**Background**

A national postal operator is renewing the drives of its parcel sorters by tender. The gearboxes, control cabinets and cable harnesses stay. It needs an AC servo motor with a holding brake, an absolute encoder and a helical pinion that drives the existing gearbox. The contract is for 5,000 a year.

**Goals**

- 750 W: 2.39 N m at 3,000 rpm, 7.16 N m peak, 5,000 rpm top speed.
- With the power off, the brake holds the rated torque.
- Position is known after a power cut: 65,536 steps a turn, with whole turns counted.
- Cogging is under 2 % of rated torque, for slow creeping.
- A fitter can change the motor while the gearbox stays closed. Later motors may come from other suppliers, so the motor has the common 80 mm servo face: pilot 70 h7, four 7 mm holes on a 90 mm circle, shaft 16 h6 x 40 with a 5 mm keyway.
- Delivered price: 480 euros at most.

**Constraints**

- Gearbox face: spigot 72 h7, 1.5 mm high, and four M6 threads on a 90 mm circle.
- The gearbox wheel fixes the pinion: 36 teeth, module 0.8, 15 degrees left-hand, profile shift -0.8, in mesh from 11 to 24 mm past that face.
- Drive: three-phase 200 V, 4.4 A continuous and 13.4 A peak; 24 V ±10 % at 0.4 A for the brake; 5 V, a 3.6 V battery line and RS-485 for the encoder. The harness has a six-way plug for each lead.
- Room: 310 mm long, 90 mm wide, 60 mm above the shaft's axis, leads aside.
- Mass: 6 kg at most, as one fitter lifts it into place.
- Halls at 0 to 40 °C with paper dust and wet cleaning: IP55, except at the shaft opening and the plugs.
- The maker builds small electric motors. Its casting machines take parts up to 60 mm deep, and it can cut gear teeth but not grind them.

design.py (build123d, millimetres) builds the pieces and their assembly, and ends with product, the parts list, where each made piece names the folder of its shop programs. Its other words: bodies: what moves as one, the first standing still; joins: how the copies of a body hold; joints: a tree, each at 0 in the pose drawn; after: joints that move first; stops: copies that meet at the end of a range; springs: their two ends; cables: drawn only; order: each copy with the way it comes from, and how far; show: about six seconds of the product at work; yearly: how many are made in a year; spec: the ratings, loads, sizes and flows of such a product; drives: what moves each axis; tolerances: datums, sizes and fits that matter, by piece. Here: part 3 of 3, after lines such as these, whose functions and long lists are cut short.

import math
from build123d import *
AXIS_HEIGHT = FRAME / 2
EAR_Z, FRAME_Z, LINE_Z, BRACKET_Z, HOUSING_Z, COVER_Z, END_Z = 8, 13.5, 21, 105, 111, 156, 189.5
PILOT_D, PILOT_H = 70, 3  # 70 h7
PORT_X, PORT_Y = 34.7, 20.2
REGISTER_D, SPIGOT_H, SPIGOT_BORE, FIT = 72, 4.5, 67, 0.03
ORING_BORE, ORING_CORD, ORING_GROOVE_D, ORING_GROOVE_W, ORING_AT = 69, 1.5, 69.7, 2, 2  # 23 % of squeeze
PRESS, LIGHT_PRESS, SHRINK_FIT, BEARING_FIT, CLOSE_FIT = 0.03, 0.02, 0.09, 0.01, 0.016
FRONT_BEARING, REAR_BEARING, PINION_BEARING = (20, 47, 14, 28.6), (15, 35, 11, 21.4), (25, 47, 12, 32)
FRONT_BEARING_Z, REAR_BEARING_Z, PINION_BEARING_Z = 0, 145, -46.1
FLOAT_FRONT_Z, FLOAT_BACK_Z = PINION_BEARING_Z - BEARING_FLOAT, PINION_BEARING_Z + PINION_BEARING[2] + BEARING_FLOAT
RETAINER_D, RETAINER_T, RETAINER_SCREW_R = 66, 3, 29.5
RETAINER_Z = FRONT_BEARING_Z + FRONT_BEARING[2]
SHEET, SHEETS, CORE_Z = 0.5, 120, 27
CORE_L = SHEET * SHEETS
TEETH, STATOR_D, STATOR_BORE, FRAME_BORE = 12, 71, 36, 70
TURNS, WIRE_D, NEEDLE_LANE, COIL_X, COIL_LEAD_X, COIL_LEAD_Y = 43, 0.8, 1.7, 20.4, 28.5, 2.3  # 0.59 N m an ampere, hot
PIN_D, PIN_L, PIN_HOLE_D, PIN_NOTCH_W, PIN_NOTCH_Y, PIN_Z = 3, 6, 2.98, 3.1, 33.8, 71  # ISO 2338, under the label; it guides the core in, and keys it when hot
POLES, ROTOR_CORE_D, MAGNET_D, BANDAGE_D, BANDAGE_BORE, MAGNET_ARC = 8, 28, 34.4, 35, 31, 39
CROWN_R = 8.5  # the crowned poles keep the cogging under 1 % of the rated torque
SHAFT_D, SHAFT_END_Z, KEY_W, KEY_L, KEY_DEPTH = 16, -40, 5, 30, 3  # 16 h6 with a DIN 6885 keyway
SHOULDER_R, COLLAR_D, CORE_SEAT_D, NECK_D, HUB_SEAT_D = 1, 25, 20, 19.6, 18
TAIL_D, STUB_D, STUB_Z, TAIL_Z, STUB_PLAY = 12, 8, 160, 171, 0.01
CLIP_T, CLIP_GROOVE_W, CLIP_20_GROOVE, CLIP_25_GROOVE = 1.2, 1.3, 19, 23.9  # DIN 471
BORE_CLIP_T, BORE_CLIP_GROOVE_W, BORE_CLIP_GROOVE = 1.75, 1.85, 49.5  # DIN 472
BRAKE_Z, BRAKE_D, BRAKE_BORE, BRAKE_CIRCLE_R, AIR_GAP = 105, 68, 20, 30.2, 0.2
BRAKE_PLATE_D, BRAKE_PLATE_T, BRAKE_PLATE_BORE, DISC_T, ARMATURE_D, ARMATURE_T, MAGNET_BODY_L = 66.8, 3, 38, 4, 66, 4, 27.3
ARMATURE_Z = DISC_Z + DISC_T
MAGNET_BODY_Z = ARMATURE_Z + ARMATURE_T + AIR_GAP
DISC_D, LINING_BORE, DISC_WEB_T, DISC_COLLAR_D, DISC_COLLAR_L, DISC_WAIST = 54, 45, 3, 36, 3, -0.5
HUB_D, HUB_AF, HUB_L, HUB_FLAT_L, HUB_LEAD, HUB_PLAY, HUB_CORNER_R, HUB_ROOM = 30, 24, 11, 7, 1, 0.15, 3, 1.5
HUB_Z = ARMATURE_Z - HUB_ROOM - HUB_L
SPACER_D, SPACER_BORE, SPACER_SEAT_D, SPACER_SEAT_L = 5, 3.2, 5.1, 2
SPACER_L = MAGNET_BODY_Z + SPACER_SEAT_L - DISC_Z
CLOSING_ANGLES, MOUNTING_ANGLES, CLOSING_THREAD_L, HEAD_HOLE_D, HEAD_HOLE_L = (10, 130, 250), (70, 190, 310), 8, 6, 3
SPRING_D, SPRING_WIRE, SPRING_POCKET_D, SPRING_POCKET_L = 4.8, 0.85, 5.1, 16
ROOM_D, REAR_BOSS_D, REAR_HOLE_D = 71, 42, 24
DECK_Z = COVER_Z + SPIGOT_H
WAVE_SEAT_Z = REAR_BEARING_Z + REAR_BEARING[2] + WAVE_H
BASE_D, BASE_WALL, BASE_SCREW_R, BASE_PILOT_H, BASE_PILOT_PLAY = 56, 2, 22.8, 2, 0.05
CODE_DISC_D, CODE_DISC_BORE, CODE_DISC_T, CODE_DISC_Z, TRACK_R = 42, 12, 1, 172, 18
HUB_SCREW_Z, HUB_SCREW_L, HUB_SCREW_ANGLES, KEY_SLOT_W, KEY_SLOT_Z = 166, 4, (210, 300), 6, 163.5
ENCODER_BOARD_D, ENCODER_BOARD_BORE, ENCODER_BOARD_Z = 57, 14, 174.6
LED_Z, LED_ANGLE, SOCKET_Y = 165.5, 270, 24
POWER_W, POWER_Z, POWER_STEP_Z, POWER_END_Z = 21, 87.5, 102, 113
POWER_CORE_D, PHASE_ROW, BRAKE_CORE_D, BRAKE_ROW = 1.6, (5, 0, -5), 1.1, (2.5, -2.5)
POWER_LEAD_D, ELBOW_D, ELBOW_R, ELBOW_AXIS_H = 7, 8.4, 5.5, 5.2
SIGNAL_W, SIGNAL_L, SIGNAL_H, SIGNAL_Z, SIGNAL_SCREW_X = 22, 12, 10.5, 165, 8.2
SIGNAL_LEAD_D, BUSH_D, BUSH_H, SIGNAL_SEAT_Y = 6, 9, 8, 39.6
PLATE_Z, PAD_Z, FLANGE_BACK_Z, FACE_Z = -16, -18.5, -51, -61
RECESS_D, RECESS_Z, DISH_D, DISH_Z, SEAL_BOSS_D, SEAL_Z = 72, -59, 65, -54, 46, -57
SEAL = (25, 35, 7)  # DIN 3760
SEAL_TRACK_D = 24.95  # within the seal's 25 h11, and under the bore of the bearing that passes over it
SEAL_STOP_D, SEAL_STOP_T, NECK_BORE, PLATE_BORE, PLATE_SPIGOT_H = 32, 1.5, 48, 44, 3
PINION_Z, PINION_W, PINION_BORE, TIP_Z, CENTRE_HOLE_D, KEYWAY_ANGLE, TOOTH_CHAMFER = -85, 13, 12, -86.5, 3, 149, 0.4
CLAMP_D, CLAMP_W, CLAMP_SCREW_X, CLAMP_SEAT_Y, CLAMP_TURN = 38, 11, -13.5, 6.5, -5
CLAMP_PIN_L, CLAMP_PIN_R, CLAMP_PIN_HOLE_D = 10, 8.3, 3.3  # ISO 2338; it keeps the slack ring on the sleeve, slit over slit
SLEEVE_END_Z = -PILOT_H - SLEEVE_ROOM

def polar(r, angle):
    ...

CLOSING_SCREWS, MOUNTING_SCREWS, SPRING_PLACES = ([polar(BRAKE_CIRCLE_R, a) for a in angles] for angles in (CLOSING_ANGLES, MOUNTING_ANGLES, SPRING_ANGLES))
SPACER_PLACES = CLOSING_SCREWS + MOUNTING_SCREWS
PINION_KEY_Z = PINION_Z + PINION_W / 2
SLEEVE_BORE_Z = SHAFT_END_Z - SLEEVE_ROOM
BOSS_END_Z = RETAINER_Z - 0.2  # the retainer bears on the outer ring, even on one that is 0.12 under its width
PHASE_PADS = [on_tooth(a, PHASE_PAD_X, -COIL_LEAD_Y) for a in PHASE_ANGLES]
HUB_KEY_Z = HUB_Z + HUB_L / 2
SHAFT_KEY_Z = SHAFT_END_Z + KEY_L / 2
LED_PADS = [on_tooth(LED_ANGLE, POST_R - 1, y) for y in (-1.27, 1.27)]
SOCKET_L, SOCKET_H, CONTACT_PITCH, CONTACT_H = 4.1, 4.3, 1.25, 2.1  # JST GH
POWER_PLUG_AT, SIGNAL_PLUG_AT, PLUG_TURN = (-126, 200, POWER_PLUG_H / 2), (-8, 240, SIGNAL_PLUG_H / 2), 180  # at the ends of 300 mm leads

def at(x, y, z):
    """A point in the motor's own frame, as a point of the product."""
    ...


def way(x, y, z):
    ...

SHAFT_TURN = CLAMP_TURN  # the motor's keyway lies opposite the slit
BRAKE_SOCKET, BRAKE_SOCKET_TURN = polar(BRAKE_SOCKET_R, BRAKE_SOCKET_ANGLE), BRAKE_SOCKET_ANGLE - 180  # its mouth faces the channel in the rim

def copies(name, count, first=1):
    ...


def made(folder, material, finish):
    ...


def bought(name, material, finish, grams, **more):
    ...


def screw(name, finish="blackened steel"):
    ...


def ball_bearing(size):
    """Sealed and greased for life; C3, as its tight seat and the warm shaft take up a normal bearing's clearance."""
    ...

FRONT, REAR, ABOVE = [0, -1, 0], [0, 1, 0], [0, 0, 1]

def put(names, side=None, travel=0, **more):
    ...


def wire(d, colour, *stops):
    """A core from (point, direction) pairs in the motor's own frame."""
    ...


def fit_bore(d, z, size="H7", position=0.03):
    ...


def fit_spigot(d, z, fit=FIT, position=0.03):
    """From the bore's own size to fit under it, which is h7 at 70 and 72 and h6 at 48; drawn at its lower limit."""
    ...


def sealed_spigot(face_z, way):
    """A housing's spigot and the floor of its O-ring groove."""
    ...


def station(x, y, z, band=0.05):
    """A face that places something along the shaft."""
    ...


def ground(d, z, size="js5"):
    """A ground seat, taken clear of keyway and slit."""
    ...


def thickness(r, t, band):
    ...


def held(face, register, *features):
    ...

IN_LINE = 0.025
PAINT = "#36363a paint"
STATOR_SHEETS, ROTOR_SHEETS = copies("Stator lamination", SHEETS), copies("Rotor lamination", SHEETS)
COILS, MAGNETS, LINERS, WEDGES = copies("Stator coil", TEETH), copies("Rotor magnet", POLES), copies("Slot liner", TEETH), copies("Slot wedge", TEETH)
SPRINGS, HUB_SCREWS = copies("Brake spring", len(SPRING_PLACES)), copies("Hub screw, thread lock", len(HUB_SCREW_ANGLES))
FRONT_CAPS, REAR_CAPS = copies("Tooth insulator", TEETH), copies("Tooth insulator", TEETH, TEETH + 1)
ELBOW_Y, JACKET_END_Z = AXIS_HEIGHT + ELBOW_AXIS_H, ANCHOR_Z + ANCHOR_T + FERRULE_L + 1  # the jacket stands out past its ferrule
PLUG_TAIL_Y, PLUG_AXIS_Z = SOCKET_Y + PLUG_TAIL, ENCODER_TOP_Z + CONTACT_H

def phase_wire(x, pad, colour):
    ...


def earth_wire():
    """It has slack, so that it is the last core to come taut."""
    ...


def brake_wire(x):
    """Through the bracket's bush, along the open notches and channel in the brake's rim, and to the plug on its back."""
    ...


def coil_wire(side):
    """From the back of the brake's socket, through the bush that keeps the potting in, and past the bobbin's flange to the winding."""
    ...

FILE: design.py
def signal_wire(k, colour):
    """From the plug to the lead, with a loop behind the board that lets the cover be lifted and the plug be pulled."""
    x, bend, loop_r, loop_y, gap = (2.5 - k) * CONTACT_PITCH, 2.8, 8, 17, 31.2
    z, angle = PLUG_AXIS_Z + 2 * bend, 120 + 2 * x
    return wire(0.9, colour, ((x, PLUG_TAIL_Y, PLUG_AXIS_Z), (0, 1, 0)), ((x, PLUG_TAIL_Y + bend, z - bend), (0, 0, 1)), ((x, PLUG_TAIL_Y, z), (0, -1, 0)),
                ((x, loop_y, z), (0, -1, 0)), ((-loop_r, loop_y - loop_r - x, z), (-1, 0, 0)), ((-2 * loop_r - x, loop_y, z), (0, 1, 0)),
                ((*polar(gap, angle), z - 5), (0, 0, -1)), ((*polar(gap, angle), SIGNAL_Z + 9), (0, 0, -1)),
                ((*polar(gap, 102), SIGNAL_Z - 0.8 * x), (1, 0.2, 0)), ((0.5 * (-1) ** k, 35.5, SIGNAL_Z - 0.6 * x), (0, 1, 0)))


def led_wire(pad, colour):
    return wire(0.7, colour, ((0.8 * pad[0], -TRACK_R - 0.3, LED_Z - 3), (0, -1, 0)), ((0.8 * pad[0], -TRACK_R - 3, LED_Z - 2.5), (0, -1, 0.4)), ((*pad, LED_Z + 2), (0, 0, 1)), ((*pad, ENCODER_BOARD_Z), (0, 0, 1)))


def heading(angle, rise=0):
    return [*polar(1, 90 + angle), rise]


def laid_back(z, angle, distance, height):
    """A point on a lead that is laid away to the rear from the station z."""
    x, y = polar(distance, 90 + angle)
    return [x, z + y, height]


ARCH_R, ELBOW_TIP_Z, ELBOW_TIP_H = 22, POWER_Z - ELBOW_R, AXIS_HEIGHT + ELBOW_Y + ELBOW_R
POWER_LEAD_TURN, SIGNAL_LEAD_TURN = 28, 22
SIGNAL_TOP_H = AXIS_HEIGHT + SIGNAL_SEAT_Y + SIGNAL_H

product = {
    "name": "AC servo motor 750 W with holding brake, absolute encoder and helical pinion adapter",
    "yearly": 5000,
    "pieces": {
        "Frame": made("frame", "aluminium 6063-T6", PAINT),
        "Front flange": made("front_flange", "aluminium A380", PAINT),
        "Brake bracket": made("brake_bracket", "aluminium A380", PAINT),
        "Rear housing": made("rear_housing", "aluminium A380", PAINT),
        "Encoder cover": made("encoder_cover", "aluminium A380", PAINT),
        "Label": made("label", "PET", "white plastic"),
        "Stator lamination": made("stator_lamination", "electrical steel M400-50A", "steel"),
        "Tooth insulator": made("tooth_insulator", "PBT-GF30 V0", "#e6dfc8 plastic"),
        "Connection board": made("connection_board", "FR4", "green plastic"),
        "Motor shaft": made("motor_shaft", "steel C45", "steel"),
        "Rotor lamination": made("rotor_lamination", "electrical steel M400-50A", "steel"),
        "Balance ring": made("balance_ring", "aluminium 6061-T6", "aluminium"),
        "Bearing retainer": made("bearing_retainer", "steel DC01", "zinc steel"),
        "Brake hub": made("brake_hub", "steel C45", "steel"),
        "Brake plate": made("brake_plate", "steel C45", "steel"),
        "Friction disc": made("friction_disc", "bakelite", "#5a4632 plastic"),  # a fibre-filled phenolic friction compound, friction 0.3 or more
        "Brake armature": made("brake_armature", "steel DC01", "steel"),
        "Brake spacer": made("brake_spacer", "free-cutting steel 11SMnPb30", "steel"),
        "Brake spring": made("brake_spring", "spring steel", "steel"),
        "Brake magnet body": made("magnet_body", "free-cutting steel 11SMnPb30", "zinc steel"),
        "Brake bobbin": made("brake_bobbin", "PBT-GF30 V0", "#e6dfc8 plastic"),
        "Encoder base": made("encoder_base", "PPS-GF40", "black plastic"),
        "Encoder hub": made("encoder_hub", "aluminium 6061-T6", "aluminium"),
        "Encoder board": made("encoder_board", "FR4", "green plastic"),
        "Lead seal": made("lead_seal", "rubber NBR", "black rubber"),
        "Power outlet": made("power_outlet", "PBT-GF30 V0", "black plastic"),
        "Encoder outlet": made("encoder_outlet", "PBT-GF30 V0", "black plastic"),
        "Adapter plate": made("adapter_plate", "aluminium A356", "#8f8880 aluminium"),
        "Adapter housing": made("adapter_housing", "aluminium A356", "aluminium"),
        "Pinion shaft": made("pinion_shaft", "steel C45", "steel"),
        "Pinion": made("pinion", "case-hardening steel 16MnCr5", "steel"),
        "Clamp ring": made("clamp_ring", "steel C45", "blackened steel"),
        "Stator coil": bought(f"enamelled copper magnet wire {WIRE_D} mm, {TURNS} turns (winding of a 750 W 200 V 4.4 A servo motor)", "copper", "copper", 30),
        "Slot liner": bought("slot liner, aramid paper 0.25 mm", "card", "#e8dcb0 plastic", 0.4, flexible=True),
        "Slot wedge": bought("slot wedge with phase separator, folded aramid paper 0.25 mm", "card", "#e8dcb0 plastic", 0.5, flexible=True),
        "Rotor magnet": bought(f"NdFeB arc magnet N38SH, crown R{CROWN_R} on R14, 3.2 x 60, nickel plated", "steel", "nickel", 13.3),
        "Rotor bandage": bought("glass banding tape 0.3 mm, resin impregnated", "fabric", "#d9c98a plastic", 9),
        "Brake coil": bought("enamelled copper magnet wire 0.265 mm, 1690 turns (brake coil 24 V 7.7 W, 3 N m)", "copper", "copper", 118),
        "Brake potting": bought("epoxy potting resin, class F", "resin", "black plastic", 2),  # it fills the whole groove; only its cap is drawn
        "Front bearing inner ring": ball_bearing(6204),
        "Front bearing outer ring": ball_bearing(6204),
        "Rear bearing inner ring": ball_bearing(6202),
        "Rear bearing outer ring": ball_bearing(6202),
        "Pinion bearing inner ring": ball_bearing(6005),
        "Pinion bearing outer ring": ball_bearing(6005),
        "Rotor circlip": bought("circlip DIN 471 20 x 1.2", "spring steel", "blackened steel", 1.3, flexible=True),
        "Pinion shaft circlip": bought("circlip DIN 471 25 x 1.2", "spring steel", "blackened steel", 1.9, flexible=True),
        "Bore circlip": bought("circlip DIN 472 47 x 1.75", "spring steel", "blackened steel", 6.1, flexible=True),
        "Wave washer": bought("wave spring washer 34.5 x 28 x 0.4, free height 3, 80 N", "spring steel", "blackened steel", 1, flexible=True),
        "Shaft seal": bought("radial shaft lip seal DIN 3760 A 25 x 35 x 7 NBR", "rubber NBR", "black rubber", 5),
        "Housing O-ring": {"bought": f"ORING {ORING_BORE}x{ORING_CORD}", "material": "rubber NBR"},
        "Stator pin": {"bought": f"ISO2338 {PIN_D}x{PIN_L}"},
        "Clamp pin": {"bought": f"ISO2338 {PIN_D}x{CLAMP_PIN_L}"},
        "Key": bought("parallel key DIN 6885 A 4 x 4 x 10", "steel C45", "steel", 1.1),
        "Code disc": bought("chrome on glass code disc 42 x 12 x 1, 16 bit absolute encoder", "glass", "clear", 3.2),
        "Turn counter magnet": bought("NdFeB disc magnet N35SH 10 x 3, magnetised across, nickel plated", "steel", "nickel", 1.8),
        "Encoder LED": bought("infrared LED 850 nm with collimating lens, TO-46, 50 mA, 125 C", "steel", "nickel", 0.3),
        "Board socket": bought("JST GH socket SM06B-GHS-TB", "PA6", "white plastic", 0.2),
        "Board plug": bought("JST GH plug GHR-06V-S", "PA6", "white plastic", 0.1),
        "Brake socket": bought("latching socket with leads, 2 ways at 1.25, 50 V 1 A 125 C", "PA6", "white plastic", 0.1),
        "Brake plug": bought("latching plug, 2 ways at 1.25, 50 V 1 A 125 C", "PA6", "white plastic", 0.05),
        "Earth lug": bought("ring terminal M3 for 0.5 mm2", "copper", "tin", 0.3),
        "Earth washer": bought("serrated lock washer DIN 6798 A 3.2", "spring steel", "zinc steel", 0.05),  # drawn flat
        "Power lead elbow": bought("right-angle strain relief grommet for 7 mm cable, NBR", "rubber NBR", "black rubber", 1),  # it comes moulded on the lead
        "Power lead anchor": bought("crimp flange (cable clamp ferrule with plate) for 7 mm cable", "brass C260", "nickel", 1.4),

        "Encoder lead bush": bought("cable seal grommet 6 x 9, NBR", "rubber NBR", "black rubber", 0.4),
        "Brake lead bush": bought("push-in grommet 6 x 8, NBR", "rubber NBR", "black rubber", 0.1),
        "Coil lead bush": bought("push-in grommet 1.8 x 3, silicone", "silicone", "black rubber", 0.02),
        "Power plug": bought("Universal MATE-N-LOK plug 350715-1, 6 ways, 600 V 15 A", "PA6", "white plastic", 7),
        "Encoder plug": bought("Molex 54280-0600 plug, 6 ways", "PA6", "black plastic", 9),
        "Flange screw": screw("ISO4762 M4x16"),
        "Tie screw": screw("ISO4762 M4x55"),
        "Cover screw": screw("ISO4762 M4x35"),
        "Retainer screw, thread lock": screw("ISO4762 M3x16"),
        "Brake closing screw, thread lock": screw("ISO4762 M3x20"),
        "Brake screw, thread lock": screw("ISO4762 M3x40"),
        "Earth screw": screw("ISO4762 M3x5", "zinc steel"),
        "Base screw, thread lock": screw("ISO4762 M3x8"),
        "Hub screw, thread lock": screw(f"ISO4026 M3x{HUB_SCREW_L}"),
        "Board screw": screw("TAPPING 2.2x6.5", "zinc steel"),
        "Outlet screw, thread lock": screw("ISO4762 M2.5x10"),
        "Neck screw": screw("ISO4762 M5x18"),
        "Motor screw": screw("ISO4762 M6x20"),
        "Clamp screw, thread lock": screw("ISO4762 M5x18"),
        "Access plug, thread lock": screw("ISO4026 M10x8", "zinc steel"),
    },
    "bodies": {
        "frame": ["Frame-1"],
        # The friction disc turns with its square hub, but floats along it by the air gap
        "rotor": ["Motor shaft-1", *ROTOR_SHEETS, *MAGNETS, "Rotor bandage-1", *copies("Balance ring", 2), "Front bearing inner ring-1", "Rotor circlip-1", "Rear bearing inner ring-1",
                  "Brake hub-1", *copies("Key", 2), "Friction disc-1", "Encoder hub-1", "Code disc-1", "Turn counter magnet-1", *HUB_SCREWS,
                  "Pinion shaft-1", "Pinion-1", "Pinion bearing inner ring-1", "Pinion shaft circlip-1", "Clamp ring-1", "Clamp pin-1", "Clamp screw, thread lock-1"],
        "armature": ["Brake armature-1"],
    },
    "joins": [
        *[[sheet, "Frame-1", "press"] for sheet in STATOR_SHEETS],  # the frame is heated to 180 C and shrunk on, not pressed
        *[[a, b, "glue"] for stack in (STATOR_SHEETS, ROTOR_SHEETS) for a, b in zip(stack, stack[1:])],  # the strip comes with bonding varnish, and each stack is baked
        # The winding's tension and one dip in varnish bind liners, wedges, insulators and coils to all that they touch; one partner of each is named
        *[[name, STATOR_SHEETS[SHEETS // 2], "glue"] for name in LINERS],
        *[[name, liner, "glue"] for name, liner in zip(WEDGES, LINERS)],
        *[[name, STATOR_SHEETS[0], "glue"] for name in FRONT_CAPS],
        *[[name, STATOR_SHEETS[-1], "glue"] for name in REAR_CAPS],
        *[[name, cap, "glue"] for name, cap in zip(COILS, REAR_CAPS)],
        *[[name, "Connection board-1", "solder"] for name in COILS],
        *[[sheet, "Motor shaft-1", "press"] for sheet in ROTOR_SHEETS],  # as one stack, on a straight knurl, as is the rear balance ring
        *[[name, "Motor shaft-1", "press"] for name in [*copies("Balance ring", 2), "Brake hub-1", "Front bearing inner ring-1", "Rear bearing inner ring-1"]],
        *[[name, ring, "glue"] for name in MAGNETS for ring in copies("Balance ring", 2)],  # and, for the torque, to the rims of all the sheets
        *[[name, "Rotor bandage-1", "glue"] for name in MAGNETS],
        ["Brake coil-1", "Brake bobbin-1", "glue"], ["Brake bobbin-1", "Brake potting-1", "glue"], ["Brake potting-1", "Brake magnet body-1", "glue"],  # all by the potting resin
        ["Brake socket-1", "Brake magnet body-1", "glue"], ["Brake plug-1", "Brake socket-1", "snap"],
        ["Power lead anchor-1", "Power lead elbow-1", "glue"],  # the elbow is bonded to it as it is moulded on the lead
        ["Code disc-1", "Encoder hub-1", "glue"], ["Turn counter magnet-1", "Encoder hub-1", "glue"], ["Encoder LED-1", "Encoder base-1", "glue"],
        ["Board socket-1", "Encoder board-1", "solder"], ["Board plug-1", "Board socket-1", "snap"],
        ["Label-1", "Frame-1", "glue"], ["Brake lead bush-1", "Brake bracket-1", "press"], ["Coil lead bush-1", "Brake magnet body-1", "press"],
        ["Pinion-1", "Pinion shaft-1", "press"], ["Pinion bearing inner ring-1", "Pinion shaft-1", "press"], ["Shaft seal-1", "Adapter housing-1", "press"],
        ["Stator pin-1", "Frame-1", "press"], ["Clamp pin-1", "Clamp ring-1", "press"], ["Lead seal-1", "Frame-1", "press"],
        ["Clamp ring-1", "Pinion shaft-1", "clamp"], ["Pinion shaft-1", "Motor shaft-1", "clamp"],
    ],
    "joints": [
        {"name": "shaft", "type": "hinge", "on": "frame", "moves": "rotor", "at": at(0, 0, 0), "axis": REAR, "after": {"brake": AIR_GAP}},
        {"name": "brake", "type": "slide", "on": "frame", "moves": "armature", "at": at(0, 0, ARMATURE_Z), "axis": REAR, "range": [0, AIR_GAP]},
    ],
    "stops": [{"joint": "brake", "at": 0, "between": ["Brake armature-1", "Friction disc-1"]}, {"joint": "brake", "at": AIR_GAP, "between": ["Brake armature-1", "Brake magnet body-1"]}],
    "springs": [{"copy": name, "from": ["frame", at(*p, MAGNET_BODY_Z + SPRING_POCKET_L)], "to": ["armature", at(*p, MAGNET_BODY_Z - AIR_GAP)]} for name, p in zip(SPRINGS, SPRING_PLACES)],
    # The brake is no axis: its springs close it, and its coil lifts the armature while the motor runs.
    "drives": [{"joint": "shaft", "by": ["Stator coil-1", "Rotor bandage-1"], "rated": 2.39, "peak": 7.16, "speed": 30000, "brake": True}],
    # Supplies, all from the servo drive, which stands in a cabinet of its own and holds the stop circuit:
    # - U, V, W: 200 V three-phase, 4.4 A rated and 13.4 A for 3 s; power lead to the connection board and the twelve coils, in star.
    # - Earth: power lead to the lug on the brake bracket, under the outlet.
    # - Brake: 24 V, 0.32 A from the drive's brake output and surge absorber; power lead to the plug on the brake's back, and from its socket to the coil. Without it the springs hold the shaft.
    # - Encoder: 5 V, 0.15 A, 3.6 V from the backup battery, and an RS-485 pair; encoder lead to the board, which feeds the LED with 11 mA.
    # The encoder lead's braid ends at the plug's shell and isn't drawn
    "cables": [
        {"d": POWER_LEAD_D, "finish": "black rubber", "through": [
            ["frame", at(0, ELBOW_Y, JACKET_END_Z), FRONT], ["frame", at(0, ELBOW_Y, POWER_Z), FRONT], ["frame", [0, ELBOW_TIP_Z, ELBOW_TIP_H], ABOVE],
            ["frame", laid_back(ELBOW_TIP_Z, POWER_LEAD_TURN, ARCH_R, ELBOW_TIP_H + ARCH_R), heading(POWER_LEAD_TURN)],
            ["frame", laid_back(ELBOW_TIP_Z, POWER_LEAD_TURN, 105, 72), heading(POWER_LEAD_TURN, -0.9)],
            ["frame", laid_back(ELBOW_TIP_Z, POWER_LEAD_TURN, 155, 20), heading(45, -0.7)], ["frame", [-102, 228, 7], heading(100)], ["frame", list(POWER_PLUG_AT), heading(PLUG_TURN)]]},
        {"d": SIGNAL_LEAD_D, "finish": "black rubber", "through": [
            ["frame", at(0, 35.5, SIGNAL_Z), ABOVE], ["frame", [0, SIGNAL_Z, SIGNAL_TOP_H - 2], ABOVE],
            ["frame", laid_back(SIGNAL_Z, SIGNAL_LEAD_TURN, ARCH_R - 3, SIGNAL_TOP_H + ARCH_R - 5), heading(SIGNAL_LEAD_TURN)],
            ["frame", laid_back(SIGNAL_Z, SIGNAL_LEAD_TURN, 75, 55), heading(SIGNAL_LEAD_TURN, -1.2)], ["frame", [-52, 275, 12], heading(10, -0.5)],
            ["frame", [-31, 299, 5], heading(-90)], ["frame", [SIGNAL_PLUG_AT[0], 275, 5], heading(PLUG_TURN)], ["frame", list(SIGNAL_PLUG_AT), heading(PLUG_TURN)]]},
        *[phase_wire(x, pad, f"{colour} rubber") for x, pad, colour in zip(PHASE_ROW, PHASE_PADS, ("red", "white", "blue"))], earth_wire(),
        *[brake_wire(x) for x in BRAKE_ROW], coil_wire(1), coil_wire(-1),
        *[signal_wire(k, f"{colour} rubber") for k, colour in enumerate(("red", "black", "orange", "white", "blue", "grey"))],
        led_wire(LED_PADS[0], "black rubber"), led_wire(LED_PADS[1], "red rubber"),
    ],
    # Leads are no steps here. The power lead comes made up, with elbow, anchor, lead seal, lug and both plugs;
    # the encoder lead goes through outlet, bush and cover before its plugs get their contacts
    "order": [
        # The motor is built on its shaft, which stands with its drive end on the nest's anvil, and is turned over for what comes from the front.
        put("Motor shaft-1"), put("Balance ring-1", REAR, 150),
        {"group": "rotor core", "steps": [put(ROTOR_SHEETS[0]), *[put(sheet, REAR, 5) for sheet in ROTOR_SHEETS[1:]]]}, put("@rotor core", REAR, 150), put("Balance ring-2", REAR, 90),
        *[put(name, way(*polar(1, k * 360 / POLES), 0), 10) for k, name in enumerate(MAGNETS)], put("Rotor bandage-1", in_place="wound"),
        put("Bearing retainer-1", FRONT, 60), put(["Front bearing inner ring-1", "Front bearing outer ring-1"], FRONT, 60), put("Rotor circlip-1", FRONT, 45),
        {"group": "flange", "steps": [put("Front flange-1"), put("Housing O-ring-1", REAR, 10)]}, put("@flange", FRONT, 65), put(copies("Retainer screw, thread lock", 3), FRONT, 25),
        {"group": "wound frame", "steps": [
            put("Frame-1"), put("Stator pin-1", ABOVE, 10),
            {"group": "stator", "steps": [
                put(STATOR_SHEETS[0]), *[put(sheet, REAR, 5) for sheet in STATOR_SHEETS[1:]],
                put(LINERS, REAR, CORE_L + 5), put(FRONT_CAPS, FRONT, 10), put(REAR_CAPS, REAR, 10), put(COILS, in_place="wound"), put(WEDGES, REAR, CORE_L + 15), put("Connection board-1", REAR, 10)]},
            put("@stator", REAR, 95)]},
        put("@wound frame", REAR, 165), put(copies("Flange screw", 4), FRONT, 25),
        # The brake hub, and later the rear bearing by its inner ring, are pressed on against that anvil. The flange stays clear of the nest, so that no ball carries the force.
        put("Key-1", way(*polar(1, SHAFT_TURN), 0), 10), put("Brake hub-1", REAR, 75),
        # The phases are soldered while the frame is open; the brake's plug is passed through the bush as the bracket goes on.
        put("Lead seal-1", ABOVE, 10),
        {"group": "bracket", "steps": [put("Brake bracket-1"), put("Housing O-ring-2", FRONT, 10), put("Housing O-ring-3", REAR, 10), put("Brake lead bush-1", FRONT, 10)]},
        put("@bracket", REAR, 75),
        # The brake is built pole face up, closed with its disc centred on a mandrel, and tested for torque and release before it goes in.
        {"group": "brake", "steps": [
            put("Brake magnet body-1"), {"group": "brake coil", "steps": [put("Brake bobbin-1"), put("Brake coil-1", in_place="wound")]}, put("@brake coil", FRONT, 25),
            put("Coil lead bush-1", REAR, 10), put("Brake socket-1", REAR, 10), put("Brake potting-1", in_place="poured"),
            put(copies("Brake spacer", len(SPACER_PLACES)), FRONT, 15), put(SPRINGS, FRONT, 20),
            put("Brake armature-1", FRONT, 15), put("Friction disc-1", FRONT, 15), put("Brake plate-1", FRONT, 10), put(copies("Brake closing screw, thread lock", 3), FRONT, 25)]},
        put("@brake", REAR, 75), put(copies("Brake screw, thread lock", 3), REAR, 45), put("Brake plug-1", way(*polar(1, BRAKE_SOCKET_TURN + 90), 0), 8),
        put(["Rear bearing inner ring-1", "Rear bearing outer ring-1"], REAR, 30),
        {"group": "rear housing", "steps": [put("Rear housing-1"), put("Wave washer-1", FRONT, 50), put("Housing O-ring-4", REAR, 10)]},
        put("@rear housing", REAR, 65), put(copies("Tie screw", 4), REAR, 65),
        {"group": "encoder base", "steps": [put("Encoder base-1"), put("Encoder LED-1", REAR, 15)]},
        put("@encoder base", REAR, 20), put(copies("Base screw, thread lock", 2), REAR, 25),
        {"group": "code wheel", "steps": [put("Encoder hub-1"), put("Code disc-1", REAR, 10), put("Turn counter magnet-1", REAR, 5)]},
        put("@code wheel", REAR, 20),
        {"group": "encoder board", "steps": [put("Encoder board-1"), put("Board socket-1", REAR, 5)]},
        put("@encoder board", REAR, 10), put(copies("Board screw", 3), REAR, 10),
        # The code wheel is slid up to a 1.6 feeler gauge under the board, turned to the winding's zero, and locked; the board then stores what error is left.
        *[put(name, way(*polar(1, a), 0), 25) for name, a in zip(HUB_SCREWS, HUB_SCREW_ANGLES)], put("Board plug-1", ABOVE, 8),
        put("Encoder cover-1", REAR, 35), put(copies("Cover screw", 4), REAR, 40),
        put("Encoder lead bush-1", ABOVE, 10), put("Encoder outlet-1", ABOVE, 15),
        put("Earth washer-1", ABOVE, 10), put("Earth lug-1", ABOVE, 10), put("Earth screw-1", ABOVE, 10),
        {"group": "lead end", "steps": [put("Power lead anchor-1"), put("Power lead elbow-1", FRONT, 10)]},
        put("@lead end", ABOVE, 15), put("Power outlet-1", ABOVE, 15), put(copies("Outlet screw, thread lock", 4), ABOVE, 15), put(["Power plug-1", "Encoder plug-1"], ABOVE, 20),
        {"group": "adapter", "steps": [
            put("Adapter housing-1"),
            {"group": "pinion shaft", "steps": [put("Pinion shaft-1"), put(["Pinion bearing inner ring-1", "Pinion bearing outer ring-1"], FRONT, 60), put("Pinion shaft circlip-1", FRONT, 45)]},
            put("@pinion shaft", REAR, 75), put("Bore circlip-1", REAR, 35), put("Shaft seal-1", FRONT, 40),
            put("Key-2", way(*polar(1, KEYWAY_ANGLE), 0), 10), put("Pinion-1", FRONT, 20),
            {"group": "clamp", "steps": [put("Clamp ring-1"), put("Clamp screw, thread lock-1", way(*polar(1, 90 + CLAMP_TURN), 0), 25)]},
            put("@clamp", REAR, 15), put("Clamp pin-1", way(*polar(1, CLAMP_TURN), 0), 15), put("Adapter plate-1", REAR, 25), put(copies("Neck screw", 4), REAR, 30)]},
        # The clamp screw is put in slack, and is tightened through the access hole once the motor screws are tight.
        put("@adapter", FRONT, 45), put(copies("Motor screw", 4), REAR, 25), put("Access plug, thread lock-1", ABOVE, 12), put("Label-1", ABOVE, 5),
    ],
    "show": [
        {"move": {"brake": AIR_GAP}, "seconds": 0.4}, {"move": {"shaft": 720}, "seconds": 2.2}, {"move": {"shaft": 630}, "seconds": 0.7},
        {"move": {"shaft": 540}, "seconds": 0.7}, {"move": {"shaft": 0}, "seconds": 1.6}, {"move": {"brake": 0}, "seconds": 0.4},
    ],
    "tolerances": {
        "Frame": held((PORT_Y, 39, FRAME_Z), fit_bore(REGISTER_D, FRAME_Z + 3), fit_bore(REGISTER_D, BRACKET_Z - 3), fit_bore(STATOR_D, CORE_Z + CORE_L / 2, "JS6"),
                      station(PORT_Y, 39, BRACKET_Z)),
        "Front flange": held((PORT_Y, 38.5, FRAME_Z), fit_bore(FRONT_BEARING[1], FRONT_BEARING[2] / 2, "H6"), *sealed_spigot(FRAME_Z, 1), fit_spigot(PILOT_D, -PILOT_H / 2, position=IN_LINE),
                             station(RETAINER_SCREW_R, 0, BOSS_END_Z, 0.03), station(22, 0, FRONT_BEARING_Z, 0.03)),
        "Brake bracket": held((PORT_Y, 39, BRACKET_Z), *sealed_spigot(BRACKET_Z, -1), *sealed_spigot(HOUSING_Z, 1), station(PORT_Y, 39, HOUSING_Z), station(23, 0, BRAKE_Z)),
        "Rear housing": held((PORT_Y, 39, HOUSING_Z), fit_bore(REGISTER_D, HOUSING_Z + 3), *sealed_spigot(COVER_Z, 1), fit_bore(REAR_BEARING[1], REAR_BEARING_Z + 5, "H6"),
                             fit_bore(REAR_HOLE_D, DECK_Z - 1), station(15, 0, WAVE_SEAT_Z), station(0, 30, DECK_Z)),
        "Encoder cover": held((PORT_Y, 39, COVER_Z), fit_bore(REGISTER_D, COVER_Z + 3)),
        # Close registers keep the pinion's bearing in line with the motor's two.
        "Adapter plate": held((PORT_Y, 39, 0), fit_bore(PILOT_D, -PILOT_H / 2, "H6"), fit_spigot(NECK_BORE, PAD_Z - PLATE_SPIGOT_H / 2, CLOSE_FIT, IN_LINE), station(0, 27, PAD_Z)),
        "Adapter housing": held((0, 27, PAD_Z), fit_bore(NECK_BORE, PAD_Z - 2, "H6"), fit_bore(PINION_BEARING[1], PINION_BEARING_Z + 6, "H6", IN_LINE), fit_bore(SEAL[1], SEAL_Z + 3, "H8"),
                                fit_bore(RECESS_D, FACE_Z + 1.2), station(22, 0, FLOAT_FRONT_Z), station(24.2, 0, FLOAT_BACK_Z + BORE_CLIP_T)),
        "Motor shaft": held((0, -11.5, RETAINER_Z), ground(FRONT_BEARING[0] + BEARING_FIT, FRONT_BEARING[2] / 2), ground(REAR_BEARING[0] + BEARING_FIT, REAR_BEARING_Z + 5),
                            ground(HUB_SEAT_D + LIGHT_PRESS, HUB_KEY_Z), ground(SHAFT_D - 0.01, SHAFT_KEY_Z, [-0.001, 0.01]), ground(STUB_D - STUB_PLAY, HUB_SCREW_Z),
                            station(0, -9.75, FRONT_BEARING_Z - CLIP_GROOVE_W), station(0, -9.3, -PILOT_H, 0.1), station(0, -9.4, HUB_Z, 0.1), station(0, -8.2, REAR_BEARING_Z, 0.1)),
        "Pinion shaft": held((0, -14, PINION_BEARING_Z + PINION_BEARING[2]), ground(PINION_BEARING[0] + BEARING_FIT, PINION_BEARING_Z + 6), ground(PINION_BORE + PRESS, PINION_KEY_Z),
                             ground(SEAL_TRACK_D, SEAL_Z + 2, "h9"), {"at": [0, -SHAFT_D / 2, SLEEVE_BORE_Z + 8], "size": "H7", "position": 0.02, "ra": 1.6},
                             station(0, -12.2, PINION_BEARING_Z - CLIP_GROOVE_W), station(0, -8.75, SLEEVE_END_Z, 0.1)),
        "Pinion": held((0, -9, PINION_W), ground(PINION_BORE, PINION_W / 2, "H6")),
        "Brake hub": held((0, -11, 0), {"at": [0, -HUB_SEAT_D / 2, HUB_L / 2], "size": "H6", "ra": 1.6}, station(0, -11, HUB_L, 0.1)),
        "Encoder hub": held((0, 9, CODE_DISC_Z), {"at": [0, STUB_D / 2, HUB_SCREW_Z], "size": "H7", "ra": 1.6}),
        "Encoder base": held((0, 20, DECK_Z), {"at": [(REAR_HOLE_D - BASE_PILOT_PLAY) / 2, 0, DECK_Z - 0.8], "size": [-BASE_PILOT_PLAY, BASE_PILOT_PLAY]}),
        # These four set the brake's air gap.
        "Brake spacer": thickness(2, SPACER_L, 0.02),
        "Brake magnet body": {"general": "ISO 2768-mK", "datums": [[*polar(BRAKE_CIRCLE_R + 2.1, CLOSING_ANGLES[0]), SPACER_SEAT_L]], "features": [station(14, 0, 0, 0.02)]},
        "Brake armature": thickness(20, ARMATURE_T, 0.005),
        "Friction disc": thickness((LINING_BORE + DISC_D) / 4, DISC_T, 0.02),
    },
    "spec": {
        "grams": 5200,  # 4.3 kg for the motor with its brake, and an estimate of 0.9 kg for the adapter
        "volts": 200, "watts": 750, "ip": 55, "rpm": 5000, "celsius": [0, 40],  # IP55 holds for the motor's case, not for its shaft opening or the plugs
        "mates": [["Adapter housing-1", "PCD 90"], ["Front flange-1", "PCD 90"]],
        # The tooth force at peak torque, the motor's rated thrust, and the peak torque
        "loads": [{"on": "Pinion-1", "newtons": 515, "way": [0, 0, -1], "at": at(0, 0, PINION_KEY_Z)}, {"on": "Pinion-1", "newtons": 147, "way": REAR, "at": at(0, 0, PINION_KEY_Z)},
                  {"joint": "shaft", "newton_metres": 7.16}],
    },
}
